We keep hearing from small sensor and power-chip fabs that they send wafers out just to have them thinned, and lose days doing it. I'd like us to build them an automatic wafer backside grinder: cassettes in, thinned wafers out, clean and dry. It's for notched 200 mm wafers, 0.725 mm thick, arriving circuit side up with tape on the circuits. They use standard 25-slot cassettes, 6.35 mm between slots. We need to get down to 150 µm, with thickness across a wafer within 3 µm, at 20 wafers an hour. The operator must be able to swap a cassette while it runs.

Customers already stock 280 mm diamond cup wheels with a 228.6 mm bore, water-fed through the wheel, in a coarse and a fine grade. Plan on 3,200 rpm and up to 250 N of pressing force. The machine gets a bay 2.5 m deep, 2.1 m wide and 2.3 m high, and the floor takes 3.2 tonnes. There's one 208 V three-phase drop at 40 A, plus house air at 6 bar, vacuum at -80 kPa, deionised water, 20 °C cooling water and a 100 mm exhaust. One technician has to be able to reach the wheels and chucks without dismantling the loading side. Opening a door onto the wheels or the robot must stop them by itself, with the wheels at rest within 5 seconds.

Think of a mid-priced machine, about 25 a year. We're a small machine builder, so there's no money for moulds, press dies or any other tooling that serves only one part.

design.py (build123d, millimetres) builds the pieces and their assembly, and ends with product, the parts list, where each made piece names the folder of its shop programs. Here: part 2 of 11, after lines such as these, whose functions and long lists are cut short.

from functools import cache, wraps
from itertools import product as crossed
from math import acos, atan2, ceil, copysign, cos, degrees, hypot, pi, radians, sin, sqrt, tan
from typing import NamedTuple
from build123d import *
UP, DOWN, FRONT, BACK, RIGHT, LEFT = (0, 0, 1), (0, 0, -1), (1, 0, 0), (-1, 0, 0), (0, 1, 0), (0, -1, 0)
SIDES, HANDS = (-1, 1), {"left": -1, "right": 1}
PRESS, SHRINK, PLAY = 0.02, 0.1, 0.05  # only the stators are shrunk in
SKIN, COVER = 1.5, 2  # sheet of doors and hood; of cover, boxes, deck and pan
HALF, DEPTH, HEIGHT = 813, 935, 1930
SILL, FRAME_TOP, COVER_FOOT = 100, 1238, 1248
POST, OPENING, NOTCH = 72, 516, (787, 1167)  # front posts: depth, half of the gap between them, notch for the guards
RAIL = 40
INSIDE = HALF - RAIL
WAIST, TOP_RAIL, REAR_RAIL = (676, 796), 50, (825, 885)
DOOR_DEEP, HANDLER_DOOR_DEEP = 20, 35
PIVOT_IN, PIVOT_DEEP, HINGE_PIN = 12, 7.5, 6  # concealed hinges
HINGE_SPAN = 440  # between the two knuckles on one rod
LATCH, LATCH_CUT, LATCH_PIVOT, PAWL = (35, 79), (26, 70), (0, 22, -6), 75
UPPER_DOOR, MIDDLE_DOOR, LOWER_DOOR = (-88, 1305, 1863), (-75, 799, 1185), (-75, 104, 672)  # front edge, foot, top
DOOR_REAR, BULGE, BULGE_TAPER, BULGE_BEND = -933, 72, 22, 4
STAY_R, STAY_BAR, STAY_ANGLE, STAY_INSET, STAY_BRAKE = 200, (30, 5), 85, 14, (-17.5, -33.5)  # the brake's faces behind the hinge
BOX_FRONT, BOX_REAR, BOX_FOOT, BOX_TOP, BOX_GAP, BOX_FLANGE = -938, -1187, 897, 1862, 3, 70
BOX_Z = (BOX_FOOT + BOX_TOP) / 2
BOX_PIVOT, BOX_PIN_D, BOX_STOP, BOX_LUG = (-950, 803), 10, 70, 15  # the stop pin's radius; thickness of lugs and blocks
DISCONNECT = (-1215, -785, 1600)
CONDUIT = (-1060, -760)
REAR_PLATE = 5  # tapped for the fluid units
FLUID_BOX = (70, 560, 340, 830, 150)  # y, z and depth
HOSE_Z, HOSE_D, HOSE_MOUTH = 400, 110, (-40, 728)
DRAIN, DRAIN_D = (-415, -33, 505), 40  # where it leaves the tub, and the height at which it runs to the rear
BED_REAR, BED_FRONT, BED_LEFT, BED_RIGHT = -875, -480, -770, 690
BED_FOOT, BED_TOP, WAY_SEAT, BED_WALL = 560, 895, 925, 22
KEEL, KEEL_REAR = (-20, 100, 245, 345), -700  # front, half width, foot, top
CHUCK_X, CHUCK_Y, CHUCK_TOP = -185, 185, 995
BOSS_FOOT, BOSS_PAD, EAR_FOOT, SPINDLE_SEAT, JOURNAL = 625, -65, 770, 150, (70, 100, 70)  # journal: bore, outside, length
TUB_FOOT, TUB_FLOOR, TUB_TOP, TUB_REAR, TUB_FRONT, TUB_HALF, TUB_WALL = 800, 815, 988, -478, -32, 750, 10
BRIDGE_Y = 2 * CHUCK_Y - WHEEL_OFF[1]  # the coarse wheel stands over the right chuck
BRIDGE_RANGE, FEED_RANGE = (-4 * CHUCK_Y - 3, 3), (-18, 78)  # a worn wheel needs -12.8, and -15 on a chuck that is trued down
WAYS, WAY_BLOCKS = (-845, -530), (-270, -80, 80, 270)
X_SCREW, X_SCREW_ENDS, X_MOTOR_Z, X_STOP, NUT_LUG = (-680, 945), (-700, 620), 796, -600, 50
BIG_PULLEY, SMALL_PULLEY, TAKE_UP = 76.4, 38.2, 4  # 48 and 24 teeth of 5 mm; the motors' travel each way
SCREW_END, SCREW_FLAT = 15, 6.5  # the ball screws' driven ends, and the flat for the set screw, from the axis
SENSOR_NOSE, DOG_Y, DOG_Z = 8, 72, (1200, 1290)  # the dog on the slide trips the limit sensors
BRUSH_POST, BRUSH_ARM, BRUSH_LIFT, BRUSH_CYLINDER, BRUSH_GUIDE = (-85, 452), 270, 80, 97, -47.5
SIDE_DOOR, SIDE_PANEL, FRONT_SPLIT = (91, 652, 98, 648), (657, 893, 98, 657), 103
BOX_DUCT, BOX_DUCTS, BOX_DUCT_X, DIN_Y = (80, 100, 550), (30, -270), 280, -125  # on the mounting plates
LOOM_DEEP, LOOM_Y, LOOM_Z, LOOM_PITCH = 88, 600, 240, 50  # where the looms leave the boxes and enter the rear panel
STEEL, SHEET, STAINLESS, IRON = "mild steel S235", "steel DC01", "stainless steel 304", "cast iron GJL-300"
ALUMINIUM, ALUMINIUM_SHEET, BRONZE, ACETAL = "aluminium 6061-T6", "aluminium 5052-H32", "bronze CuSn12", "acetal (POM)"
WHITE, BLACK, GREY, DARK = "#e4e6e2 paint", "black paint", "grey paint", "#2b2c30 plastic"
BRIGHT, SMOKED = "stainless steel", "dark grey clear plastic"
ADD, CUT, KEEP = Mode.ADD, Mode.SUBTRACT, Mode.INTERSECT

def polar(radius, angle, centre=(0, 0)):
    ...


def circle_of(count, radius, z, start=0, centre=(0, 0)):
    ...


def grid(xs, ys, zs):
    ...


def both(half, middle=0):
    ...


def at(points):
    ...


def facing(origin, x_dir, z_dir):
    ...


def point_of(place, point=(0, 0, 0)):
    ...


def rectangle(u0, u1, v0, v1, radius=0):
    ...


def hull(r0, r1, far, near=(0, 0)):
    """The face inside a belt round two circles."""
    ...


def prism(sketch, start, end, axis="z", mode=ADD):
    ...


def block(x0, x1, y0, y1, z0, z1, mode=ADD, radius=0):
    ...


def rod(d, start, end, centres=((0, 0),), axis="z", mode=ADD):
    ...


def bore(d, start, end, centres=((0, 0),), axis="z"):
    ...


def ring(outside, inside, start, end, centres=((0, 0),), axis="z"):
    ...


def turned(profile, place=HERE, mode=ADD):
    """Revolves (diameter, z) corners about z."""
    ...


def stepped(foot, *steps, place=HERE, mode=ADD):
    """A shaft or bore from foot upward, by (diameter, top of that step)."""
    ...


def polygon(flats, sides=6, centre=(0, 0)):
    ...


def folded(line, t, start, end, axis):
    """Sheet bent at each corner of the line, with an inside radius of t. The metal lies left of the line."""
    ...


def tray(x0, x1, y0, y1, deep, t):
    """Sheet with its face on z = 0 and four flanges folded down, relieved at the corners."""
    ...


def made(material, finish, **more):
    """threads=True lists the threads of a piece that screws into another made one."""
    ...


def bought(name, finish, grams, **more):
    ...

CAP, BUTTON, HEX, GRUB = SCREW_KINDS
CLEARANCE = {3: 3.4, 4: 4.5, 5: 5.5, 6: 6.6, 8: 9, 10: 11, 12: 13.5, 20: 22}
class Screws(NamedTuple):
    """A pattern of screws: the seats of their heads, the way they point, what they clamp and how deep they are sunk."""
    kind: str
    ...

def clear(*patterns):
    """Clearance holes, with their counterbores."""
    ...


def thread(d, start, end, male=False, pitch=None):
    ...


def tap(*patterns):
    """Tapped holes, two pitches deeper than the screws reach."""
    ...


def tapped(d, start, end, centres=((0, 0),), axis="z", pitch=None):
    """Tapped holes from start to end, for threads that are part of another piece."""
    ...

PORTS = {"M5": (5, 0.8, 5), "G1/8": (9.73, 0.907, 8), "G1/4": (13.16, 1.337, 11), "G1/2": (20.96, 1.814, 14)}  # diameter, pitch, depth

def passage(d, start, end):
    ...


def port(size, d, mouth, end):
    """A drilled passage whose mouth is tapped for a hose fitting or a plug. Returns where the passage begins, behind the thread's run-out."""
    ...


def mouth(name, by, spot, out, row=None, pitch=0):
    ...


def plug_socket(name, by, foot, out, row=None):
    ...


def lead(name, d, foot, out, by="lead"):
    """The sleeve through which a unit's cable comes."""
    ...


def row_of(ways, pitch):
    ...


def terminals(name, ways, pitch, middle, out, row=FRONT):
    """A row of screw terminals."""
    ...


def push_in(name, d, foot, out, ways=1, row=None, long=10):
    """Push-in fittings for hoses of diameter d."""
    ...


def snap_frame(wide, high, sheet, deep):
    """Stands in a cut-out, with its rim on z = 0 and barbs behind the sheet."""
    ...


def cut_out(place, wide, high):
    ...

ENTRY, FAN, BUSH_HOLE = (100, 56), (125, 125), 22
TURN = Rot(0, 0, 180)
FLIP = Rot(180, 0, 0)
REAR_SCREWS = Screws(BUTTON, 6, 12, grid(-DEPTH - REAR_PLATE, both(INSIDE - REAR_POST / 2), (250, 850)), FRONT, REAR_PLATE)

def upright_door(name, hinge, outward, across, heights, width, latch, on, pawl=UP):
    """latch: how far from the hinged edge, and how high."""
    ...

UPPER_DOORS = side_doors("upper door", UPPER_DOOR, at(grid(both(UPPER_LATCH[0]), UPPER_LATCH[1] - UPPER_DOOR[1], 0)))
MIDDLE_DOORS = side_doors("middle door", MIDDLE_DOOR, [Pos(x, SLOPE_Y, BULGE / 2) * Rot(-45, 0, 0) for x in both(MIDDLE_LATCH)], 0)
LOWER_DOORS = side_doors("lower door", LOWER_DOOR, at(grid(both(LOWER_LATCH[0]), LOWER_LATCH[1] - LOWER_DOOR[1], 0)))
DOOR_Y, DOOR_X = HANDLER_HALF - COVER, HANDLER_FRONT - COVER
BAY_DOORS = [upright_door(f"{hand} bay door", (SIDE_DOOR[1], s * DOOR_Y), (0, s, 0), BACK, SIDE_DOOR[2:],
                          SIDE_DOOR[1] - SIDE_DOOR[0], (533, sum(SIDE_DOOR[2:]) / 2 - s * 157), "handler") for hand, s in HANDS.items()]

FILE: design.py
FRONT_DOORS = [upright_door(f"{hand} front door", (DOOR_X, s * DOOR_Y), FRONT, (0, -s, 0), SIDE_PANEL[2:],
                            DOOR_Y - s * FRONT_SPLIT - 1.5, (DOOR_Y - s * FRONT_SPLIT - 42, 550), "handler") for hand, s in HANDS.items()]
BOX_DOOR_EDGE = BOX_GAP + COVER + 3
BOX_DOOR_WIDE = HALF - COVER - BOX_FLANGE - 3 - BOX_DOOR_EDGE
BOX_DOORS = [upright_door(f"{hand} box door", (BOX_REAR, s * BOX_DOOR_EDGE), BACK, (0, s, 0), (BOX_FOOT + 5, BOX_TOP - 5),
                          BOX_DOOR_WIDE, (BOX_DOOR_WIDE - 90, BOX_Z), f"{hand} box", (0, s, 0)) for hand, s in HANDS.items()]


def latch_holes(door):
    with Locations(*door.latches):
        block(*both(LATCH_CUT[0] / 2), *both(LATCH_CUT[1] / 2), -SKIN - 1, 1, CUT)


def flat_door(door, deep):
    with BuildPart() as leaf:
        tray(*both(door.length / 2), 0, door.width, deep, SKIN)
        latch_holes(door)
    return leaf.part


@made(SHEET, WHITE)
def make_upper_door():
    return flat_door(UPPER_DOORS[0], DOOR_DEEP)


@made(SHEET, WHITE)
def make_lower_door():
    return flat_door(LOWER_DOORS[0], DOOR_DEEP)


@made(SHEET, WHITE)
def make_middle_door():
    door = MIDDLE_DOORS[0]
    half, high, lean = door.length / 2 - SKIN, door.width, BULGE_TAPER / BULGE
    with BuildPart() as leaf:
        folded([(high, -DOOR_DEEP), *((y, z, BULGE_BEND) for y, z in ((high, 0), (high - BULGE, BULGE), (BULGE, BULGE), (0, 0))), (0, -DOOR_DEEP)],
               SKIN, -half, half, "x")
        for side in SIDES:
            prism([(side * half, 0), (side * half, 2 * BULGE), (side * (half - 2 * BULGE * lean), 2 * BULGE)], 0, high, "y", CUT)
        latch_holes(door)
    return leaf.part


@made(SHEET, WHITE)
def make_middle_door_end():
    half = MIDDLE_DOORS[0].width / 2
    with BuildPart() as end:
        folded([(-BULGE_TAPER, BULGE), (0, 0, 3), (0, -DOOR_DEEP)], SKIN, -half, half, "y")
        side = [(half, -DOOR_DEEP), (half, 0), (half - BULGE, BULGE, BULGE_BEND + SKIN)]
        prism([*side, *((-y, *rest) for y, *rest in side[::-1])], -2 * BULGE_TAPER, BULGE_TAPER, "x", KEEP)
    return end.part


@made(SHEET, WHITE)
def make_bay_door():
    return flat_door(BAY_DOORS[0], HANDLER_DOOR_DEEP)


@made(SHEET, WHITE)
def make_left_front_door():
    return flat_door(FRONT_DOORS[0], HANDLER_DOOR_DEEP)


@made(SHEET, WHITE)
def make_right_front_door():
    return flat_door(FRONT_DOORS[1], HANDLER_DOOR_DEEP)


@made(SHEET, WHITE)
def make_box_door():
    return flat_door(BOX_DOORS[0], DOOR_DEEP)


def hinge_knuckle(pivot=PIVOT_DEEP):
    slope = SKIN * sqrt(2)
    face = [(SKIN, -SKIN, 3), (PIVOT_IN + 7, -SKIN)] if pivot else [(SKIN, SKIN - slope, 3), (PIVOT_IN + 7, PIVOT_IN + 7 - slope)]
    with BuildPart() as knuckle:
        for x in both(HINGE_SPAN / 2):
            prism([*face, (PIVOT_IN + 7, -pivot - 6.5, 4), (SKIN, -pivot - 6.5)], *both(12, x), "x")
            block(*both(4.2, x), 0, 2 * PIVOT_IN, *both(20), CUT)
        rod(HINGE_PIN - 2 * PLAY, *both(HINGE_SPAN / 2 + 12), [(PIVOT_IN, -pivot)], "x")
    return knuckle.part


def hinge_bracket(deep, rail=None, pivot=PIVOT_DEEP):
    """Two arms on a strip, cranked round the door's flange, whose edge meets the crank at a right angle. rail: how far under the door their feet stand."""
    crank, (neck, back) = PIVOT_IN + deep - pivot, both(5.5, -pivot)
    foot = [(-rail, -RAIL), (-rail, -27), (crank, -27)] if rail else [(crank, -RAIL)]
    with BuildPart() as bracket:
        for x in both(HINGE_SPAN / 2):
            prism([(PIVOT_IN - 5.5, neck, 5.5), (PIVOT_IN - 5.5, back, 5.5), (crank, back), (crank, back + 0.5), (crank + 16, back + 0.5),
                   (crank + 16, -RAIL), *foot, (crank, neck)], *both(4, x), "x")
            if not pivot:
                prism([(crank, 0), (crank + 16, 0), (crank + 6, crank + 6 - SKIN * sqrt(2)), (crank, crank - SKIN * sqrt(2))], *both(4, x), "x")
            bore(HINGE_PIN, *both(4, x), [(PIVOT_IN, -pivot)], "x")
        block(*both(HINGE_SPAN / 2), crank, crank + 16, -RAIL, 3 - RAIL)
    return bracket.part


@bought("concealed weld-on rod hinge, 90 degrees, for a sloped door", WHITE, 460, material=STEEL)
def make_sloped_hinge_bracket():
    return hinge_bracket(DOOR_DEEP, 3, 0)


@bought("concealed weld-on rod hinge, 90 degrees, for a sloped door", WHITE, 205, material=STEEL)
def make_sloped_hinge_knuckle():
    return hinge_knuckle(0)


DOOR_HINGE = "concealed weld-on rod hinge, 90 degrees, with a crank to suit the door's return"


@bought(DOOR_HINGE, WHITE, 380, material=STEEL)
def make_hinge_bracket():
    return hinge_bracket(DOOR_DEEP, 3)


@bought(DOOR_HINGE, WHITE, 195, material=STEEL)
def make_hinge_knuckle():
    return hinge_knuckle()


@bought(DOOR_HINGE, WHITE, 400, material=STEEL)
def make_tall_hinge_bracket():
    return hinge_bracket(DOOR_DEEP, UPPER_DOOR[1] - COVER_FOOT - RAIL)


@bought(DOOR_HINGE, WHITE, 250, material=STEEL)
def make_deep_hinge_bracket():
    return hinge_bracket(HANDLER_DOOR_DEEP)


DOOR_STAY = "weld-on friction quadrant stay, radius 200, 85 degrees, sprung brake 18 N m"


@bought(DOOR_STAY, WHITE, 720, material=STEEL)
def make_stay_quadrant():
    """About the hinge's axis. Its leg stiffens the door, and its tail meets the brake before the hinges reach their end."""
    skin, (_, back) = PIVOT_DEEP - SKIN, STAY_BRAKE
    with BuildPart() as quadrant:
        ring(2 * STAY_R + STAY_BAR[0], 2 * STAY_R - STAY_BAR[0], *both(STAY_BAR[1] / 2), axis="x")
        block(*both(STAY_BAR[1]), back + 10, 2 * STAY_R, -2 * STAY_R, skin, KEEP)
        block(*both(STAY_BAR[1] / 2), 30, 2 * STAY_R, skin - 17, skin)
        with Locations(Rot(-STAY_ANGLE, 0, 0)):
            block(*both(STAY_BAR[1] / 2), *both(28, STAY_R - 2), back - 16, back)
    return quadrant.part


@bought(DOOR_STAY, WHITE, 430, material=STEEL)
def make_stay_brake():
    with BuildPart() as brake:
        block(*both(STAY_INSET - UPPER_DOOR[0] - POST), *both(30, STAY_R - 2), *STAY_BRAKE)
        block(*both((STAY_BAR[1] + PLAY) / 2), *both(STAY_BAR[0] / 2 + 2, STAY_R - 2), *STAY_BRAKE, CUT)
    return brake.part


LEVER_LATCH = "flush lever latch, with a pawl to suit the frame"


@bought(LEVER_LATCH, "#6d6f70 plastic", 20, material="PA6")
def make_latch_housing():
    wide, high = LATCH_CUT[0] / 2, LATCH_CUT[1] / 2
    with BuildPart() as housing:
        with BuildSketch():
            RectangleRounded(*LATCH, 3)
        extrude(amount=2.5, taper=35)
        block(*both(wide), *both(high), -14, 0)
        for s in SIDES:  # barbs behind the door's skin
            prism([(s * wide, -SKIN), (s * (wide + 0.5), -SKIN), (s * wide, -6)], -4, 14, "y")
        block(*both(10.5), *both(32), -11, 3, CUT)
        block(*both(10.5), -4, 32, -14, 0, CUT)
        bore(5, *both(wide), [LATCH_PIVOT[1:]], "x")
    return housing.part


def latch_lever(grip):
    """The lever's foot is pulled out; the pawl drops from behind the frame."""
    y, z = LATCH_PIVOT[1:]
    with BuildPart() as lever:
        block(*both(10), -30, y, -4, 1.5, radius=1)
        rod(8, 0, 3, [(0, -24)])
        prism(polygon(3, centre=(0, -24)), 0, 3, mode=CUT)  # the lock's key socket
        for side in SIDES:
            block(side * 8, side * 11, 9, y, -4, 1.5, CUT)
        rod(5 - PLAY, *both(12.5), [(y, z)], "x")
        prism([(y - 4, -3), (y + 3, -3), (y + 3, -grip), (PAWL, -grip), (PAWL, -grip - 4), (y - 4, -grip - 4)], *both(4), "x")
    return lever.part


@bought(LEVER_LATCH, "#8b8d8e paint", 45)
def make_latch_lever():
    return latch_lever(RAIL)


@bought(LEVER_LATCH, "#8b8d8e paint", 40)
def make_short_latch_lever():
    return latch_lever(25)


@made(STEEL, WHITE)
def make_wedge_strike():
    """Hangs under the top rail, square to the middle door's slope."""
    rail = (BULGE / 2 + FRAME_TOP - TOP_RAIL - MIDDLE_DOOR[2]) * sqrt(2)
    with BuildPart() as strike:
        prism([(64, -25), (rail + 25, -25), (rail + 14, -14), (64, -19)], *both(6), "x")
    return strike.part


STRIKE_PLACE = facing((0, 63, -RAIL), UP, RIGHT)  # from a latch


@made(STEEL, WHITE)
def make_strike_plate():
    with BuildPart() as strike:
        block(0, 3, *both(60), 0, 30)
    return strike.part


# ---------------------------------------------------------------- electrical boxes and rear

BOX_WIDE, BOX_HIGH, BOX_DEEP = HALF - BOX_GAP, BOX_TOP - BOX_FOOT, BOX_FRONT - BOX_REAR
BOXES = [facing((BOX_FRONT, s * (HALF + BOX_GAP) / 2, BOX_Z), (0, s, 0), FRONT) for s in SIDES]  # x outward, z to the cabinet
BOX_PIN = (BOX_PIVOT[1] - (HALF + BOX_GAP) / 2, BOX_PIVOT[0] - BOX_FRONT)
PANELS = [facing((BOX_FRONT - 20, s * (HALF + BOX_GAP) / 2, BOX_Z), LEFT, BACK) for s in SIDES]  # as seen from behind
PANEL_SCREWS = Screws(BUTTON, 8, 12, grid(both(300), both(410), 0), DOWN, 3)
BOX_SCREWS = [Screws(BUTTON, 8, 12, [(BOX_FRONT - 55, s * 40, BOX_FOOT + COVER)], DOWN, COVER) for s in SIDES]  # behind the boxes' doors
FLANGE_PLACES = [Pos(BOX_REAR, -HALF + COVER, BOX_Z), Pos(BOX_REAR, HALF - COVER, BOX_Z) * FLIP]
BOWDEN = (BOX_REAR, DISCONNECT[1] + 12, DISCONNECT[2])  # where its cable leaves the disconnect handle
HANDLE_SCREWS = Screws(BUTTON, 5, 10, grid(BOX_REAR - DISCONNECT[0] - 6, 12, both(62)), FRONT, 6)
FLUID_PLACE = facing((-DEPTH - REAR_PLATE - FLUID_BOX[4], sum(FLUID_BOX[:2]) / 2, sum(FLUID_BOX[2:4]) / 2), LEFT, BACK)
FLUID_HALF = ((FLUID_BOX[1] - FLUID_BOX[0]) / 2, (FLUID_BOX[3] - FLUID_BOX[2]) / 2)
FLUID_SCREWS = Screws(BUTTON, 4, 12, grid(both(FLUID_HALF[0] - 20), both(FLUID_HALF[1] - 20), 5), DOWN, 5)


class Gear(NamedTuple):
    """Switchgear on a mounting plate: its sizes and places, and whether its two ears are at the sides."""
    wide: float
    high: float
    deep: float
    places: list
    side_ears: bool = False

    @property
    def screws(self):
        return Screws(BUTTON, 5, 10, grid(both(self.wide / 2 + 10), 0, 3) if self.side_ears else grid(0, both(self.high / 2 + 10), 3), DOWN, 3)


ISOLATOR, INVERTER = Gear(110, 130, 100, [Pos(145, 220)]), Gear(140, 260, 165, at(grid((-240, -70), 250, 0)))
AMPLIFIER, CARRIER = Gear(375, 170, 170, [Pos(65, 240)], True), Gear(336, 114, 15, [Pos(45, DIN_Y)])
DIN_RAIL, DIN_SCREWS = (-315, 230, 7.5), Screws(BUTTON, 5, 10, grid((-308, 220), DIN_Y, 1), DOWN, 1)  # EN 60715 rail 35 x 7.5
DIN_X = {"supply": -268, "relay": -218, "control": -170, "breakers": -10, "contactor": 145, "earth": 192}
AXES = ["coarse feed", "fine feed", "bridge", "left chuck", "right chuck"]
BOX_FLOOR = -BOX_HIGH / 2
BOX_ENTRIES = [panel * facing((-side * BOX_DUCT_X, BOX_FLOOR, LOOM_DEEP - LOOM_PITCH / 2), DOWN, LEFT) for panel, side in zip(PANELS, SIDES)]
PANEL_ENTRIES = [facing((-DEPTH - REAR_PLATE, y, LOOM_Z + LOOM_PITCH / 2), UP, BACK) for y in both(LOOM_Y)]
FANS = [panel * facing((side * 120, BOX_FLOOR, 110), FRONT, LEFT) for panel, side in zip(PANELS, SIDES)]


class Header(NamedTuple):
    """A plug-in terminal of the interface board, and its nets from pin 1 onward."""
    x: float
    y: float
    nets: list


def sensed(*signals):
    return ["+24V_IO", "GND", *signals]


def channels(*links):
    """Each guard breaks two separate loops, which the safety relay compares."""
    return [f"{link}_{n}" for link in links for n in (1, 2)]


def guarded(*guards):
    return [net for k in guards for net in channels(*GUARD_CHAIN[k:k + 2])]


BOARD, BOARD_Z, HEADER_Y = (330, 108, 1.6), 10, 42
STOP_LOOP = ["STOP_1A", "STOP_1B", "STOP_2A", "STOP_2B", "START", "RUN"]
GUARD_CHAIN = ["GUARD_OUT", "LEFT_SHUT", "RIGHT_SHUT", "DOCKED", "DOORS", "GUARD_IN"]  # before and behind each guard's switches
HEADERS = {
    "supply": Header(-145, -HEADER_Y, ["+24V", "GND"]),
    "screen": Header(-110, -HEADER_Y, ["+24V_SCREEN", "GND", *STOP_LOOP]),
    "safety": Header(-68, -HEADER_Y, STOP_LOOP + channels(GUARD_CHAIN[0], GUARD_CHAIN[-1])),
    "servos": Header(-32, -HEADER_Y, ["+24V_SERVO", "GND", "CANH", "CANL"]),
    "valves": Header(12, -HEADER_Y, ["+24V_VALVES", "GND", "CANH", "CANL"]),
    "fan": Header(36, -HEADER_Y, sensed()),
    "oiler": Header(54, -HEADER_Y, sensed()),
    "doors": Header(82, -HEADER_Y, guarded(3, 4)[::-1]),
    "guards": Header(125, -HEADER_Y, guarded(0, 1, 2)[::-1]),
    **{f"column {n}": Header(x, HEADER_Y, sensed(f"LOW_{n}", f"HIGH_{n}", f"AIR_{n}", "+5V", "GND", f"CELL_P_{n}", f"CELL_N_{n}"))
       for n, x in ((1, -125), (2, -78))},
    "limits": Header(-36, HEADER_Y, sensed("END_L") + sensed("END_R")),
    "brushes": Header(12, HEADER_Y, [net for s in "LR" for net in sensed(f"UP_{s}", f"DOWN_{s}", f"PARKED_{s}", f"OVER_{s}")]),
    "probes": Header(64, HEADER_Y, [net for s in "LR" for net in ("+5V", "GND", f"AP_{s}", f"AN_{s}", f"BP_{s}", f"BN_{s}")]),
    "beacons": Header(102, HEADER_Y, ["+24V_IO", "AMBER", "+24V_IO", "GREEN"]),
}


def box_slot(start, end):
    """The quarter slot in which the lug's pin ends the swing."""
    with BuildSketch(Plane.XZ.offset(-start)) as slot:
        with BuildLine(mode=Mode.PRIVATE):
            arc = CenterArc(BOX_PIN, BOX_STOP, 180, 90)
        SlotArc(arc, BOX_PIN_D + 2 * PLAY)
    extrude(slot.sketch, end - start, dir=RIGHT, mode=CUT)


def electrical_box(side):
    with BuildPart() as box:
        tray(*both(BOX_WIDE / 2), *both(BOX_HIGH / 2), BOX_DEEP, COVER)
        bore(BOX_PIN_D + 0.5, *both(BOX_HIGH / 2), [BOX_PIN], "y")
        box_slot(*both(5, -side * BOX_HIGH / 2))
        within = BOXES[side > 0].inverse()
        cut_out(within * BOX_ENTRIES[side > 0], *ENTRY)
        cut_out(within * FANS[side > 0], *FAN)
        clear(BOX_SCREWS[side > 0].moved(within))
        for x in range(-300, -59, 20):  # the fan's air leaves through the top
            prism(rectangle(*both(3, x), -190, -70, 2), *both(5, side * BOX_HIGH / 2), "y", CUT)
        if side < 0:
            x, y, z = point_of(BOXES[0].inverse(), (*CONDUIT, BOX_TOP))
            bore(32.5, *both(5, y), [(x, z)], "y")
    return box.part


@made(SHEET, WHITE)
def make_power_box():
    return electrical_box(-1)


@made(SHEET, WHITE)
def make_control_box():
    return electrical_box(1)


@made(SHEET, WHITE)
def make_box_flange():
    """Drilled for the disconnect handle, which the power box takes."""
    with BuildPart() as flange:
        folded([(45, BOX_FLANGE), (0, BOX_FLANGE), (0, 0)], 3, *both(BOX_HIGH / 2 - COVER), "z")
        tap(HANDLE_SCREWS.moved(Pos(*DISCONNECT)).seen_from(FLANGE_PLACES[0]))
        passage(12, *(point_of(FLANGE_PLACES[0].inverse() * Pos(*BOWDEN), (x, 0, 0)) for x in both(5)))
    return flange.part


@made(STEEL, WHITE)
def make_pivot_block():
    side, front, half = BOX_WIDE / 2 - COVER, -2 * COVER, BOX_LUG / 2
    inner, rear = (place - BOX_STOP - 14 for place in BOX_PIN)
    with BuildPart() as pivot:
        prism([(side, front), (inner, front), (inner, rear, BOX_STOP + 14), (side, rear)], -half, half, "y")
        box_slot(-half, half)
        bore(BOX_PIN_D + 2 * PLAY, -half, half, [BOX_PIN], "y")
    return pivot.part


def box_lug(*nose):
    """Welded to the rear post; nose: the corners of its end under or over the box."""
    post, edge = -DEPTH - BOX_PIVOT[0], INSIDE - BOX_PIVOT[1]
    prism([(12, 12, 11), *nose, (-10, edge - 70), (post, edge - 70), (post, edge - 8)], *both(BOX_LUG / 2))
    bore(BOX_PIN_D - PRESS, *both(BOX_LUG / 2))


@made(STEEL, WHITE)
def make_box_lug():
    with BuildPart() as lug:
        box_lug((-29, 12, 9), (-29, -20, 10))
    return lug.part


@made(STEEL, WHITE)
def make_box_rest():
    """Welded on the rear rail. It carries the free edges of both boxes, which are screwed down to it."""
    with BuildPart() as rest:
        block(BOX_FRONT - 75, RAIL - DEPTH - 6, *both(60), REAR_RAIL[1], BOX_FOOT, radius=10)
        tap(*BOX_SCREWS)
    return rest.part


@made(STEEL, WHITE)
def make_box_stop_lug():
    with BuildPart() as lug:
        box_lug((-BOX_STOP - 12, 12, 11), (-BOX_STOP - 12, -12, 11), (-29, -40, 10))
        bore(BOX_PIN_D - PRESS, *both(BOX_LUG / 2), [(-BOX_STOP, 0)])
    return lug.part


@made(STEEL, WHITE)
def make_plate_bearer():
    with BuildPart() as bar:
        block(*both(320), *both(10), -18, -3)
        tapped(PANEL_SCREWS.d, -3, -18, grid(both(300), 0, 0))
    return bar.part


@made("galvanised steel DX51D", "zinc steel")
def make_mounting_plate():
    """Drilled to suit either box."""
    with BuildPart() as plate:
        block(*both(325), *both(435), -3, 0, radius=5)
        clear(PANEL_SCREWS)
        tap(*(unit.screws.moved(*unit.places) for unit in (ISOLATOR, INVERTER, AMPLIFIER, CARRIER)), DIN_SCREWS)
    return plate.part


def switchgear(unit):
    """A case on a foot plate with two ears"""
    block(*both(unit.wide / 2 + 18 * unit.side_ears), *both(unit.high / 2 + 18 * (not unit.side_ears)), 0, 3, radius=3)
    block(*both(unit.wide / 2), *both(unit.high / 2), 3, unit.deep - 25, radius=3)
    block(*both(unit.wide / 2), *both(unit.high / 2 - 22), 3, unit.deep, radius=3)
    clear(unit.screws)


TOP, BOTTOM, TERMINAL_Z, POLE = RIGHT, LEFT, 40, 18  # on a mounting plate


def rail_module(wide, high, deep):
    """A case that snaps over the rail's lips, with a step for its terminals"""
    rail = DIN_RAIL[2]
    side = [(17.5, rail), (17.5, rail - 1), (17, rail - 1), (18.5, 3), (high / 2, 3), (high / 2, deep - 18), (high / 2 - 20, deep - 18), (high / 2 - 20, deep)]
    prism([*side, *((-y, z) for y, z in side[::-1])], *both(wide / 2), "x")


def toggle(x, poles, deep):
    block(*both(poles * POLE / 2 - 3, x), 0, 8, deep, deep + 9, radius=2)


@bought("mounting rail 35 x 7.5, cut to 545", "zinc steel", 190)
def make_din_rail():
    left, right, high = DIN_RAIL
    with BuildPart() as rail:
        side = [(13.5, 0), (13.5, high - 1), (17.5, high - 1), (17.5, high), (12.5, high), (12.5, 1)]
        prism([*side, *((-y, z) for y, z in side[::-1])], left, right, "x")
        clear(DIN_SCREWS.seen_from(Pos(0, DIN_Y)))
    return rail.part


@bought("fused disconnect switch, 3 poles, 240 V 60 A, with fuses of 40 A, cable operated", "dark grey plastic", 1500)
def make_isolator():
    with BuildPart() as switch:
        switchgear(ISOLATOR)
        terminals("line", 3, 24, (0, ISOLATOR.high / 2, TERMINAL_Z), TOP)
        terminals("load", 3, POLE, (0, -ISOLATOR.high / 2, TERMINAL_Z), BOTTOM)
        terminals("tap", 2, 10, (-40, -ISOLATOR.high / 2, 20), BOTTOM)
    return switch.part


@bought("contactor, 3 poles, 40 A, coil 24 V", "grey plastic", 850, material="PA6")
def make_contactor():
    with BuildPart() as contactor:
        rail_module(55, 90, 95)
        terminals("line", 3, POLE, (0, 45, TERMINAL_Z), TOP)
        terminals("load", 3, POLE, (0, -45, TERMINAL_Z), BOTTOM)
        terminals("coil", 2, 8, (0, -45, 18), BOTTOM)
    return contactor.part


@bought("circuit breakers on a comb busbar, with earth terminals: 2 x 16 A and 10 A of 3 poles, 6 A of 2 poles", "white plastic", 1500, material="PA6")
def make_drive_breakers():
    with BuildPart() as bank:
        rail_module(236, 90, 76)
        terminals("line", 3, POLE, (80, -45, TERMINAL_Z), BOTTOM)
        for name, x, poles in (("coarse", -86, 3), ("fine", -23, 3), ("servos", 40, 3), ("robot", 94, 2)):
            toggle(x, poles, 76)
            terminals(name, poles + 1, 14, (x, 45, TERMINAL_Z), TOP)
    return bank.part


@bought("circuit breaker, 2 poles, 6 A, with two outlets, earth terminals and a clip-on fuse terminal 24 V 1 A", "white plastic", 355, material="PA6")
def make_control_breaker():
    with BuildPart() as breaker:
        rail_module(60, 90, 76)
        toggle(0, 2, 76)
        terminals("line", 2, POLE, (0, 45, TERMINAL_Z), TOP)
        for name, x in (("supply", -15), ("computer", 15)):
            terminals(name, 3, 8, (x, -45, TERMINAL_Z), BOTTOM)
        block(30, 41, *both(40), DIN_RAIL[2], 70)  # the fan's fuse
        for name, z in (("fuse line", 20), ("fuse load", 42)):
            terminals(name, 2, 8, (36, -40, z), BOTTOM, UP)
    return breaker.part

@bought("safety relay 24 V, two stop and two guard channels, with cross-fault detection and monitored start", "#d8b818 plastic", 210, material="PA6")
def make_safety_relay():
    with BuildPart() as relay:
        rail_module(23, 100, 115)
        terminals("loops", 10, 5, (0, 50, 70), TOP, UP)
        terminals("coarse stop", 2, 5, (0, 50, 37), TOP)
        terminals("fine stop", 2, 5, (0, 50, 14), TOP)
        terminals("supply", 2, 5, (0, 50, 25), TOP)
        terminals("coil", 2, 5, (0, -50, 18), BOTTOM)
        terminals("dump", 3, 5, (0, -50, 55), BOTTOM)
    return relay.part


@bought("earth terminal block 10 mm2 for the rail", "#5c9a38 plastic", 60, material="PA6")
def make_earth_terminal():
    with BuildPart() as terminal:
        rail_module(20, 60, 66)
        terminals("line", 1, 10, (0, 30, TERMINAL_Z), TOP)
        terminals("frame", 1, 10, (0, -30, TERMINAL_Z), BOTTOM)
    return terminal.part


@bought("spindle inverter 208 V 3.7 kW with braking resistor 12 kJ, quick-stop input and speed feedback on the bus", "dark grey plastic", 4300)
def make_inverter():
    """When the safety relay drops, it lives on the wheel's energy and brakes it to rest in 4 s."""
    foot = -INVERTER.high / 2
    with BuildPart() as inverter:
        switchgear(INVERTER)
        block(*both(35), 20, 95, INVERTER.deep, INVERTER.deep + 5, radius=4)
        terminals("mains", 4, 10, (35, foot, 25), BOTTOM)
        terminals("motor", 4, 10, (-35, foot, 65), BOTTOM)
        terminals("stop", 2, 5, (25, foot, 45), BOTTOM)
        block(INVERTER.wide / 2, INVERTER.wide / 2 + 20, *both(100), 3, 63)  # the resistor
        for name, x in (("bus in", 45), ("bus out", -45)):
            plug_socket(name, "RJ45", (x, foot, 88), BOTTOM, FRONT)
    return inverter.part


@bought("power supply 208 V to 24 V 240 W", "grey plastic", 1000, material="PA6")
def make_power_supply():
    with BuildPart() as supply:
        rail_module(65, 124, 115)
        terminals("mains", 3, 8, (10, -62, TERMINAL_Z), BOTTOM)
        terminals("fan", 2, 5, (-15, -62, 80), BOTTOM)
        terminals("board", 2, 6, (-15, 62, 65), TOP)
        terminals("relay", 2, 5, (10, 62, 25), TOP)
    return supply.part


@bought("servo amplifier, five axis modules and an Ethernet switch on one backplane, 208 V, 5 x 750 W", "black plastic", 7500)
def make_servo_amplifier():
    foot, pitch = -AMPLIFIER.high / 2, AMPLIFIER.wide / len(AXES)
    with BuildPart() as rack:
        switchgear(AMPLIFIER)
        for x, _ in row_of(len(AXES) - 1, pitch):
            block(*both(1.5, x), *both(-foot), 45, AMPLIFIER.deep, CUT)
        for axis, (x, _) in zip(AXES, row_of(len(AXES), pitch)):
            plug_socket(axis, "pluggable 5.08 8", (x, foot, 68), BOTTOM, FRONT)
        terminals("mains", 4, 10, (-130, foot, 22), BOTTOM)
        plug_socket("bus out", "RJ45", (-60, foot, 22), BOTTOM, FRONT)
        plug_socket("bus in", "RJ45", (-pitch, foot, 88), BOTTOM, FRONT)
        plug_socket("screen", "RJ45", (-2 * pitch, foot, 88), BOTTOM, FRONT)
        terminals("logic", 4, 5, (0, foot, 88), BOTTOM)
    return rack.part


@bought("board carrier profile 108, cut to 336, with end plates", "#3f7d52 plastic", 260, material="PVC")
def make_board_carrier():
    long, wide, thick = BOARD
    with BuildPart() as carrier:
        block(*both(20), *both(CARRIER.high / 2 + 18), 0, 3, radius=3)
        block(*both(CARRIER.wide / 2), *both(CARRIER.high / 2), 0, CARRIER.deep)
        side = [(wide / 2 - 3, 3), (wide / 2 - 3, BOARD_Z), (wide / 2, BOARD_Z), (wide / 2, BOARD_Z + thick), (wide / 2 - 0.5, BOARD_Z + thick),
                (wide / 2 + 1, CARRIER.deep)]
        prism([*side, *((-y, z) for y, z in side[::-1])], *both(long / 2), "x", CUT)
        clear(CARRIER.screws)
    return carrier.part


@made("FR4", "green paint")
def make_interface_board():
    long, wide, thick = BOARD
    with BuildPart() as board:
        block(*both(long / 2), *both(wide / 2), 0, thick)
    return board.part


@bought("filter fan 125, snap-in, 24 V 5 W, with finger guard", "grey plastic", 420, material="ABS")
def make_filter_fan():
    with BuildPart() as fan:
        snap_frame(*FAN, COVER, 48)
        for y, _ in row_of(9, 12):
            block(*both(52), *both(3, y), 2, 6, CUT)
        for d in range(44, 109, 16):
            turned(rectangle(d, d + 10, -48, -44), mode=CUT)
        lead("lead", 4, (52, 52, -48), DOWN)
    return fan.part


@bought("flange disconnect handle with detent", "#3d4448 paint", 600)
def make_disconnect_base():
    wall = BOX_REAR - DISCONNECT[0]
    with BuildPart() as base:
        block(wall - 6, wall, 0, 24, *both(72))
        prism([(wall, -50), (-34, -50, 48), (-34, 50, 48), (wall, 50)], 0, 24, "y")
        bore(12, 0, 24, axis="y")
        clear(HANDLE_SCREWS)
    return base.part


@bought("flange disconnect handle with detent", "#3d4448 paint", 200)
def make_disconnect_lever():
    with BuildPart() as lever:
        prism([(14, 16, 12), (-14, 16, 12), (-34, -105, 6), (-20, -120, 6), (10, -118, 6)], -12.5, -0.5, "y")
        rod(12 - PLAY, -1, 24, axis="y")
    return lever.part


@bought("snap-in conduit connector 32", "zinc steel", 150)
def make_conduit_hub():
    with BuildPart() as hub:
        stepped(-12, (32, 0), (38, 30))
        turned([(0, -COVER), (33.5, -COVER), (32, -COVER - 5), (0, -COVER - 5)])  # its spring ring
        prism(polygon(42), 0, 10)
        bore(26, -12, 30)
        mouth("mains", "open", (0, 0, 25), DOWN)
    return hub.part


@made(SHEET, WHITE)
def make_rear_panel():
    x = -DEPTH - REAR_PLATE
    with BuildPart() as panel:
        block(x, -DEPTH, *both(INSIDE - 8), SILL + 4, REAR_RAIL[1] - 8)
        with Locations(FLUID_WALL):
            block(GALLERIES["drain"] - 12, BANK_OUTLETS[1] + 12, OUTLET_ROWS[0] - 14, OUTLET_ROWS[-1] + 14, -REAR_PLATE, 0, CUT, radius=8)
        cut_out(VALVE_PLACE, 60, 170)
        cut_out(OILER, 40, 24)
        cut_out(FILTER_PLACE * Pos(DUMP_X, DUMP_Y), 20, 20)
        for entry in PANEL_ENTRIES:
            cut_out(entry, ENTRY[0] + 1.2, ENTRY[1])
        tap(MANIFOLD_SCREWS.moved(FLUID_WALL), FILTER_SCREWS.moved(FILTER_PLACE), VALVES.screws.moved(VALVE_PLACE), OILER_SCREWS.moved(OILER))
        bore(HOSE_D - 9.8, x, -DEPTH, [(0, HOSE_Z)], "x")
        bore(DRAIN_D + 0.2, x, -DEPTH, [DRAIN[1:]], "x")
        clear(REAR_SCREWS)
    return panel.part


@made(STEEL, WHITE)
def make_exhaust_stub():
    with BuildPart() as stub:
        ring(HOSE_D - 10, HOSE_D - 14, -65, 55, axis="x")
    return stub.part


@made(STAINLESS, BRIGHT)
def make_drain_stub():
    with BuildPart() as stub:
        ring(DRAIN_D, DRAIN_D - 4, -55, 45, axis="x")
    return stub.part


@made(SHEET, WHITE)
def make_fluid_box():
    wide, high = FLUID_HALF
    with BuildPart() as box:
        tray(*both(wide), *both(high), FLUID_BOX[4], COVER)
        block(*both(wide - 32), *both(high - 32), -COVER, 0, CUT, radius=10)
        tap(FLUID_SCREWS)
        bore(28, *both(5, -high), [(x, MANIFOLD[3] / 2 - FLUID_BOX[4]) for medium, x in GALLERIES.items() if medium not in FILTERED], "y")
    return box.part


@made("PC", SMOKED)
def make_fluid_box_pane():
    with BuildPart() as pane:
        block(*both(FLUID_HALF[0] - 8), *both(FLUID_HALF[1] - 8), 0, 5, radius=4)
        clear(FLUID_SCREWS)
    return pane.part


# ---------------------------------------------------------------- air, water, vacuum and oil

# The house's lines screw into the manifold's foot, through the floor of the fluid box; the machine's hoses leave its back.
# Air passes through it to the filter, and comes back as bearing air, behind a check valve; as balance air; and as control air,
# behind the dump valve. Every air drive of cabinet and handler runs on control air.
FLUID_WALL = FLUID_PLACE * Pos(0, 0, -FLUID_BOX[4])
MANIFOLD, OUTLET_ROWS, BANK_OUTLETS = (210, -237, -67, 40), range(-205, -84, 24), (95, 130)  # half width, foot, top, thickness
GALLERIES = {"drain": -175, "cooling": -140, "return": -105, "bearing air": -70, "balance air": -45, "control air": -20, "vacuum": 20, "water": 55,
             "house air": 175}
FILTERED = {"bearing air": 12, "balance air": 8, "control air": 12}  # hoses from the filter
OUTLETS = {  # by rows, from the foot
    "drain": ["handler"], "cooling": [None, "left", None, "right", "coarse", "fine"], "return": [None, "left", None, "right", "coarse", "fine"],
    "bearing air": [None, "left", "receiver", "right", "coarse", "fine"], "balance air": [None, None, None, None, "coarse", "fine"],
    "control air": ["handler", None, "valves"], "vacuum": ["handler", None, "valves"]}
SWITCHED = {"handler rinse": (0, 0), "left chuck": (0, 1), "left nozzle": (1, 1), "right chuck": (0, 3), "right nozzle": (1, 3),
            "coarse wheel": (0, 4), "fine wheel": (0, 5)}  # column and row of the lines that the valve bank opens
MANIFOLD_SCREWS = Screws(CAP, 6, 30, grid(both(200), -150, 20), DOWN, 20, MANIFOLD[3] - 20)
BANK_SCREWS = Screws(CAP, 6, 30, grid((-42, 152), -145, MANIFOLD[3] + 15), DOWN, 15, 7)
FILTER_X, DUMP_Y = 45, -50
FILTER_PLACE, FILTER_SCREWS = FLUID_WALL * Pos(FILTER_X, 110), Screws(BUTTON, 5, 10, grid(both(50), 42, 3), DOWN, 3)
DUMP_X = GALLERIES["control air"] - FILTER_X
VALVES, VALVE_PLACE = Gear(80, 180, 75, [Pos(290, -290, SILL)]), FLUID_WALL * Pos(-170, 100)
OILER, OILER_SCREWS = facing((-DEPTH - REAR_PLATE, -200, 500), LEFT, BACK), Screws(BUTTON, 6, 12, grid(both(62), 0, 3), DOWN, 3)
FLOW_SWITCH = FLUID_WALL * facing((GALLERIES["return"], MANIFOLD[2], MANIFOLD[3] / 2), FRONT, TOP)


@made(ACETAL, "white plastic")
def make_service_manifold():
    half, foot, top, thick = MANIFOLD
    with BuildPart() as manifold:
        block(*both(half), foot, top, 0, thick)
        for medium, x in GALLERIES.items():
            if medium not in FILTERED:
                port("G1/2", 11, (x, foot, thick / 2), (x, OUTLET_ROWS[-1], thick / 2))
            if medium in ("return", "house air", *FILTERED):
                end = min(y for user, y in zip(OUTLETS[medium], OUTLET_ROWS) if user) - 6 if medium in FILTERED else OUTLET_ROWS[-1]
                mouth(medium, "fitting", port("G1/4", 8, (x, top, thick / 2), (x, end, thick / 2)), TOP)
            for user, y in zip(OUTLETS.get(medium, []), OUTLET_ROWS):
                if user:
                    mouth(f"{user} {medium}", "fitting", port("G1/4", 8, (x, y, 0), (x, y, thick / 2)), DOWN)
        bore(8, thick / 2, thick, [(GALLERIES[medium], OUTLET_ROWS[3]) for medium in ("control air", "vacuum", "water")])
        for name, (column, row) in SWITCHED.items():
            spot = BANK_OUTLETS[column], OUTLET_ROWS[row]
            mouth(name, "fitting", port("G1/4", 6, (*spot, 0), (*spot, thick)), DOWN)
        clear(MANIFOLD_SCREWS)
        tap(BANK_SCREWS)
    return manifold.part


@bought("bank of 11 diaphragm solenoid valves with gasket, 24 V 2 W each: five for water; vacuum, backflush, blow-off and a vacuum switch for each of two chucks", "black plastic", 2200)
def make_process_valves():
    face = MANIFOLD[3]
    with BuildPart() as bank:
        block(-52, 162, OUTLET_ROWS[0] - 15, OUTLET_ROWS[-1] + 15, face, face + 22, radius=4)
        for x, y, _ in grid(range(-5, 116, 40), (-190, -145, -100), 0)[:-1]:
            block(*both(15, x), *both(15, y), face + 22, face + 62, radius=4)
            rod(12, face + 62, face + 68, [(x, y)])
        for y in (-200, -168):  # each senses its chuck's line; the feed waits for -60 kPa, and lifts when that is lost
            block(136, 160, *both(15, y), face + 22, face + 50, radius=2)
        block(90, 140, -105, -75, face + 22, face + 62, radius=4)
        plug_socket("coils", "D-sub 15", (115, -75, face + 50), TOP, FRONT)
        clear(BANK_SCREWS)
    return bank.part


@bought("air service unit G1/4: 5 um filter, charcoal filter, regulator 5.5 bar with gauge, check valve, pressure switch, "
        "and two-channel safety dump valve 24 V 2 x 2 W with soft start and silencer", "aluminium", 2700)
def make_air_filter():
    """When either coil drops, the dump valve shuts off the control air and vents it. Bearings and counterbalances keep theirs."""
    axis, dump_foot = 28, DUMP_Y - 28
    with BuildPart() as unit:
        block(*both(62), 0, 52, 0, 3, radius=3)
        block(-126, 70, *both(22), 3, 2 * axis - 3, radius=5)
        for x in (-8, 44):
            turned([(0, -120), (10, -120), (10, -108), (42, -108, 14), (42, -22), (0, -22)], facing((x, 0, axis), FRONT, TOP))
        stepped(22, (30, 40), (36, 72), place=facing((-8, 0, axis), FRONT, TOP))
        rod(42, axis, 2 * axis + 16, [(-8, 0)])
        block(DUMP_X - 16, DUMP_X + 28, dump_foot, -15, 0, 70, radius=4)
        for x in both(11, DUMP_X + 6):
            block(*both(10, x), -46, -17, 70, 100, radius=3)
        rod(20, 70, 105, [(DUMP_X + 6, dump_foot + 15)])
        lead("dump", 6, (DUMP_X, DUMP_Y, 0), DOWN, "screw")
        push_in("house air", 12, (70, 0, axis), FRONT)
        for medium, d in FILTERED.items():
            push_in(medium, d, (GALLERIES[medium] - FILTER_X, dump_foot if medium == "control air" else -22, axis), BOTTOM)
        plug_socket("pressure", "M8 3", (-66, 22, 40), TOP)
        clear(FILTER_SCREWS)
    return unit.part


@bought("flow switch G1/4 for water, 24 V", BRIGHT, 120)
def make_flow_switch():
    major, pitch, deep = PORTS["G1/4"]
    with BuildPart() as switch:
        stepped(-24, (6, 1 - deep), (major, 0), (20, 30))
        prism(polygon(22), 0, 8)
        thread(major, (0, 0, 0), (0, 0, 1 - deep), male=True, pitch=pitch)
        lead("lead", 4, (0, 0, 30), UP)
    return switch.part


def valve_slices(count):
    switchgear(VALVES)
    for y, _ in row_of(count - 1, 12):
        block(*both(VALVES.wide / 2), *both(0.5, y), VALVES.deep - 20, VALVES.deep, CUT)


@bought("valve terminal, twelve 5/2 valves, four of them on regulator plates 0.2 to 2 bar with gauges, CAN node with 12 outputs and 4 inputs, 24 V",
        "#b9bcc0 plastic", 2400)
def make_cabinet_valves():
    """The regulators give each chamber seal 1 bar, and the down stroke of each brush lift 0.5."""
    with BuildPart() as island:
        valve_slices(12)
        for y, _ in row_of(4, 36):
            block(*both(VALVES.wide / 2), *both(5.5, y), VALVES.deep, VALVES.deep + 16)
            rod(10, VALVES.deep, VALVES.deep + 32, [(-26, y)])
            rod(23, VALVES.deep + 16, VALVES.deep + 30, [(18, y)])
        for hand, side in HANDS.items():
            push_in(hand, 4, (-side * 16, 35, 0), DOWN, 8, TOP)
        push_in("control air", 8, (-16, -30, 0), DOWN)
        push_in("vacuum", 8, (16, -30, 0), DOWN)
        lead("bus", 6, (0, -65, 0), DOWN)
        plug_socket("coils", "D-sub 15", (10, -VALVES.high / 2, 38), BOTTOM, FRONT)
        plug_socket("flow", "M8 3", (VALVES.wide / 2, -60, 40), FRONT)
        plug_socket("pressure", "M8 3", (VALVES.wide / 2, 80, 40), FRONT)
    return island.part


@bought("valve terminal, nine 5/2 and three vacuum valves, outlets for 18 tubes 4 and three tubes 3, CAN node with 14 inputs, 24 V", "#b9bcc0 plastic", 1900)
def make_handler_valves():
    with BuildPart() as island:
        valve_slices(12)
        push_in("lines", 4, (VALVES.wide / 2, 0, 38), FRONT, 18, RIGHT)
        push_in("robot", 3, (VALVES.wide / 2, 50, 66), FRONT, 3, RIGHT)
        terminals("sensors", 28, 5, (VALVES.wide / 2, 0, 14), FRONT, RIGHT)
        for name, x in (("air", -20), ("vacuum", 20)):
            push_in(name, 8, (x, -79, VALVES.deep - 25), UP)
        plug_socket("bus", "M12 4", (0, 79, VALVES.deep - 25), UP)
    return island.part


@bought("automatic lubricator 1 l with timer, 24 V 6 W", "#c9a23c plastic", 1700)
def make_lubricator():
    with BuildPart() as pump:
        block(*both(72), *both(25), 0, 3, radius=4)
        block(*both(50), -20, 45, 3, 100, radius=6)
        prism(rectangle(*both(48), 6, 98, 14), -140, -20, "y")
        rod(32, 45, 57, [(22, 65)], "y")
        push_in("oil", 4, (-8, 0, 0), DOWN, 2, FRONT)
        lead("lead", 4, (12, 0, 0), DOWN)
        clear(OILER_SCREWS)
    return pump.part


# ---------------------------------------------------------------- bought drives and guides

class Servo(NamedTuple):
    """A flange motor with its face on z = 0 and its shaft upward."""
    square: float
    long: float
    pilot: float
    shaft: float
    reach: float
    circle: float
    screw: int

    def screws(self, length, grip):
        return Screws(CAP, self.screw, length, circle_of(4, self.circle / 2, grip, 45), DOWN, grip)


BRIDGE_SERVO, FEED_SERVO, SPIN_SERVO = Servo(80, 190, 70, 14, 46, 90, 6), Servo(60, 155, 50, 14, 44, 70, 5), Servo(60, 95, 50, 14, 34, 70, 6)


def servo_case(motor):
    half = motor.square / 2
    with BuildPart() as case:
        block(*both(half), *both(half), 30 - motor.long, 0, radius=6)
        stepped(-motor.long, (motor.square - 6, 0), (motor.pilot - PLAY, 3))
        bore(motor.shaft + PLAY, -30, 3)
        tap(motor.screws(20, 8))
        if motor is BRIDGE_SERVO:
            plug_socket("motor", "M17 8", (0, half - 3, 15 - motor.long), RIGHT)
        elif motor is FEED_SERVO:
            plug_socket("motor", "M17 8", (0, 0, -motor.long), DOWN)
        else:
            lead("motor", 6, (half - 3, 0, 22 - motor.long), FRONT)
            push_in("vacuum", 4, (half - 3, 0, 8 - motor.long), FRONT)
            bore(2.5, 0, half, [(0, 8 - motor.long)], "x")
            bore(4, 6 - motor.long, 0)
    return case.part


def servo_shaft(motor):
    with BuildPart() as shaft:
        rod(motor.shaft, -29.9, motor.reach)
        if motor is SPIN_SERVO:
            bore(4, -30, motor.reach)
    return shaft.part


def pulley_screw(shaft):
    return Screws(GRUB, 5, 6, [(shaft / 2 + 6, 0, 22)], BACK, 0)


def drive_flat(pulley_place):
    with Locations(pulley_place):
        block(SCREW_FLAT, SCREW_END, *both(SCREW_END), 17, 27, CUT)


def pulley(d, shaft):
    with BuildPart() as wheel:
        stepped(-1, (d, 17), (34, 28))
        if d == SMALL_PULLEY:  # its flanges guide the belt
            for z in (-2.5, 17):
                rod(d + 7, z, z + 1.5)
        bore(shaft, -2.5, 28)
        bore(5, 0, 17, [(0, 22)], "x")
        thread(5, (17, 0, 22), (shaft / 2, 0, 22))
    return wheel.part


def belt(d0, d1, span, foot, top, t=2):
    with BuildPart() as loop:
        prism(hull(d0 / 2 + t, d1 / 2 + t, (span, 0)), foot, top)
        prism(hull(d0 / 2, d1 / 2, (span, 0)), foot, top, mode=CUT)
    return loop.part


def belt_slots(screws, x, y):
    """Slots in which a motor's plate slides by (x, y) each way, to tension the belt."""
    radius = CLEARANCE[screws.d] / 2
    for u, v, z in screws.seats:
        prism(hull(radius, radius, (u + x, v + y), (u - x, v - y)), z - screws.grip, z, mode=CUT)


def wrap(*wheels):
    """The face inside a belt that runs anticlockwise round (x, y, radius); a negative radius presses on its back."""
    normals = [degrees(atan2(b[1] - a[1], b[0] - a[0]) - acos((a[2] - b[2]) / hypot(b[0] - a[0], b[1] - a[1])))
               for a, b in zip(wheels, wheels[1:] + wheels[:1])]
    arcs = []
    for k, (x, y, radius) in enumerate(wheels):
        turn = (normals[k] - normals[k - 1]) % (360 if radius > 0 else -360)
        arcs.append([polar(radius, normals[k - 1] + turn * share, (x, y)) for share in (0, 0.5, 1)])
    spans = [Edge.make_line(arcs[k - 1][2], arc[0]) for k, arc in enumerate(arcs)]
    return Face(Wire([*(Edge.make_three_point_arc(*arc) for arc in arcs), *spans]))


class Guide(NamedTuple):
    """A profile rail along y on z = 0, and its block."""
    wide: float
    high: float
    block_wide: float
    block_long: float
    overall: float
    holes: float
    screw: int
    pitch: int

    def rail_screws(self, long, length):
        count, grip = int((long - 30) // self.pitch), self.high - self.screw - 3
        return Screws(CAP, self.screw, length, [(0, (k - count / 2) * self.pitch, grip) for k in range(count + 1)], DOWN, grip, self.screw + 3)

    def block_screws(self, length, grip, sunk):
        return Screws(CAP, self.screw, length, grid(both(self.holes / 2), both(self.holes / 2), self.overall + grip), DOWN, grip, sunk)

    def section(self, play=0):
        half, high = self.wide / 2 + play, self.high
        side = [(half, 0), (half, 0.35 * high), (half - 4, 0.5 * high), (half - 4, 0.6 * high), (half, 0.75 * high), (half, high + play)]
        return [*side, *((-x, z) for x, z in side[::-1])]


GUIDE_35, GUIDE_25 = Guide(34, 29, 70, 109, 55, 50, 8, 80), Guide(23, 22, 48, 83, 40, 35, 6, 60)


def guide_rail(guide, long, screws):
    with BuildPart() as rail:
        prism(guide.section(), *both(long / 2), "y")
        clear(screws)
    return rail.part


def guide_block(guide, screws):
    with BuildPart() as carriage:
        block(*both(guide.block_wide / 2), *both(guide.block_long / 2), 7.5, guide.overall)
        prism(guide.section(0.03), *both(guide.block_long / 2), "y", CUT)
        tap(screws)
    return carriage.part


@bought("inductive limit sensor M8 with lock nut and screw-terminal plug, 24 V", "nickel", 18)
def make_limit_sensor():
    with BuildPart() as sensor:
        rod(8, -40, SENSOR_NOSE)
        prism(polygon(13), 0, 4)
        thread(8, (0, 0, 0), (0, 0, -36), male=True, pitch=1)
        lead("lead", 4, (0, 0, -40), DOWN, "screw")
    return sensor.part


@bought("rubber bumper 16 x 10, M6", "black rubber", 8)
def make_bumper():
    with BuildPart() as bumper:
        stepped(-10, (6, 0), (16, 10))
        thread(6, (0, 0, 0), (0, 0, -10), male=True)
    return bumper.part


ROTARY_ACTUATOR = "rack-and-pinion air actuator, 190 degrees, 4 N m, hollow shaft, ball bearings, set stops and two sensors"
ROTARY_HIGH = 36
ROTARY_SCREWS = Screws(CAP, 6, 30, grid(both(30), 0, -21), UP, 21, ROTARY_HIGH - 21)
ROTARY_SHAFT, ROTARY_REACH = 12, 40
ROTARY_SET_SCREW = Screws(GRUB, 5, 6, [(0, ROTARY_SHAFT / 2 + 5, 28)], LEFT, -8)


@bought(ROTARY_ACTUATOR, "#d9d5c5 paint", 750)
def make_rotary_actuator():
    foot = -ROTARY_HIGH
    with BuildPart() as case:
        prism(rectangle(*both(25), foot, 0, 2), -55, 72, "x")
        for x, side in crossed((-43, 60), SIDES):  # the joints of the end caps
            block(*both(0.5, x), side * 24, side * 25, foot, 0, CUT)
        for side in SIDES:  # the stops' lock nuts
            prism(polygon(19, centre=(-8, foot + 12)), side * 25, side * 36, "y")
            rod(10, side * 36, side * 42, [(-8, foot + 12)], "y")
        rod(25, 0, 10)
        prism(polygon(22), foot - 12, foot)
        bore(ROTARY_SHAFT + PLAY, foot, 10)
        clear(ROTARY_SCREWS)
        push_in("air", 4, (46, 0, foot), DOWN, 2, RIGHT)
        push_in("shaft", 4, (0, 0, foot - 12), DOWN)
        bore(3, foot - 14, foot)
        lead("sensors", 4, (-26, 15, foot), DOWN)
    return case.part


@bought(ROTARY_ACTUATOR, "steel", 65)
def make_rotary_actuator_shaft():
    foot = 0.1 - ROTARY_HIGH
    with BuildPart() as shaft:
        ring(ROTARY_SHAFT, 3, foot, ROTARY_REACH)
        block(*both(6), ROTARY_SHAFT / 2 - 1, ROTARY_SHAFT, 18, ROTARY_REACH, CUT)
    return shaft.part


def rotary_socket(place):
    """The hub's bore for the actuator's shaft, and the set screw on its flat."""
    stepped(0, (ROTARY_SHAFT, ROTARY_REACH), place=place, mode=CUT)
    tap(ROTARY_SET_SCREW.moved(place))


# ---------------------------------------------------------------- bed

BED_LONG, WAY_LONG, WAY_SHOULDER = BED_RIGHT - BED_LEFT, 1420, 5
WAY_MIDDLE = BED_LEFT + WAY_LONG / 2
CHUCKS = at(grid(CHUCK_X, both(CHUCK_Y), 0))
BRUSH_POSTS = at(grid(BRUSH_POST[0], both(BRUSH_POST[1]), 0))
BRUSH_LIFTS = [BRUSH_POSTS[0], BRUSH_POSTS[1] * TURN]
WAY_PLACES = at(grid(WAYS, WAY_MIDDLE, WAY_SEAT))
WAY_SCREWS = GUIDE_35.rail_screws(WAY_LONG, 30)
CLAMP_BOLTS = Screws(HEX, 8, 25, grid(BED_REAR - 12, range(BED_LEFT + 110, BED_RIGHT, 120), 910), FRONT, 12)
BOSS_SCREWS = Screws(CAP, 10, 40, circle_of(3, 105, BOSS_FOOT - 26, 60), UP, 26)  # a three-point mount
CAN_SCREWS = Screws(CAP, 6, 20, grid(0, both(41), EAR_FOOT - 10), UP, 10)
PROBE_BOLTS = Screws(HEX, 12, 30, [(BOSS_PAD + 15, 0, 715), (BOSS_PAD + 15, -32, 675)], BACK, 15)
TUB_SCREWS = Screws(CAP, 6, 30, grid(-458, (-650, 640), TUB_FLOOR) + grid(-62, both(350), TUB_FLOOR), DOWN, TUB_FLOOR - TUB_FOOT)
KEEL_SCREWS = Screws(CAP, 10, 40, grid((-670, -510), both(72), KEEL[3] - 16), UP, 16, 84)
LADDER_SCREWS = Screws(CAP, 6, 20, grid((-75, -45), -88, KEEL[3] + 12), DOWN, 12)
SCREW_AXIS = facing((X_SCREW[0], 0, X_SCREW[1]), FRONT, RIGHT)  # z along the bridge's screw, y down
SUPPORTS = [SCREW_AXIS * Pos(0, 0, X_SCREW_ENDS[0] - 30), SCREW_AXIS * Pos(0, 0, X_SCREW_ENDS[1] + 30)]
SUPPORT_SCREWS = Screws(CAP, 10, 40, grid(both(47), 25, 0), RIGHT, 25)
MOTOR_PLACE = facing((X_SCREW[0], BED_RIGHT, X_MOTOR_Z), FRONT, RIGHT)
MOTOR_PLATE_SCREWS = Screws(CAP, 8, 30, grid(both(75), both(35), 10), DOWN, 10)
STOP_PLACES = [Pos(X_STOP, BRIDGE_Y + BRIDGE_RANGE[0] - 35, BED_TOP), Pos(X_STOP, BRIDGE_Y + BRIDGE_RANGE[1] + 35, BED_TOP) * TURN]
STOP_BUMPERS = [place * facing((0, 0, 28), FRONT, RIGHT) for place in STOP_PLACES]
# The nut's lug passes 1.5 over a sensor for the last 28 before each bumper; there the bridge creeps at 25 mm/s
BRIDGE_SENSORS = grid(X_STOP, (BRIDGE_Y - 4 * CHUCK_Y, BRIDGE_Y), BED_TOP)
END_PLACES = [Pos(X_SCREW[0], BED_LEFT, BED_TOP) * TURN, Pos(X_SCREW[0], BED_RIGHT, BED_TOP)]
END_SCREWS = Screws(BUTTON, 6, 12, grid(both(95), -22, 3), DOWN, 3)


def probe_bolts(side):
    return PROBE_BOLTS._replace(seats=[(x, side * (CHUCK_Y + y), z) for x, y, z in PROBE_BOLTS.seats])
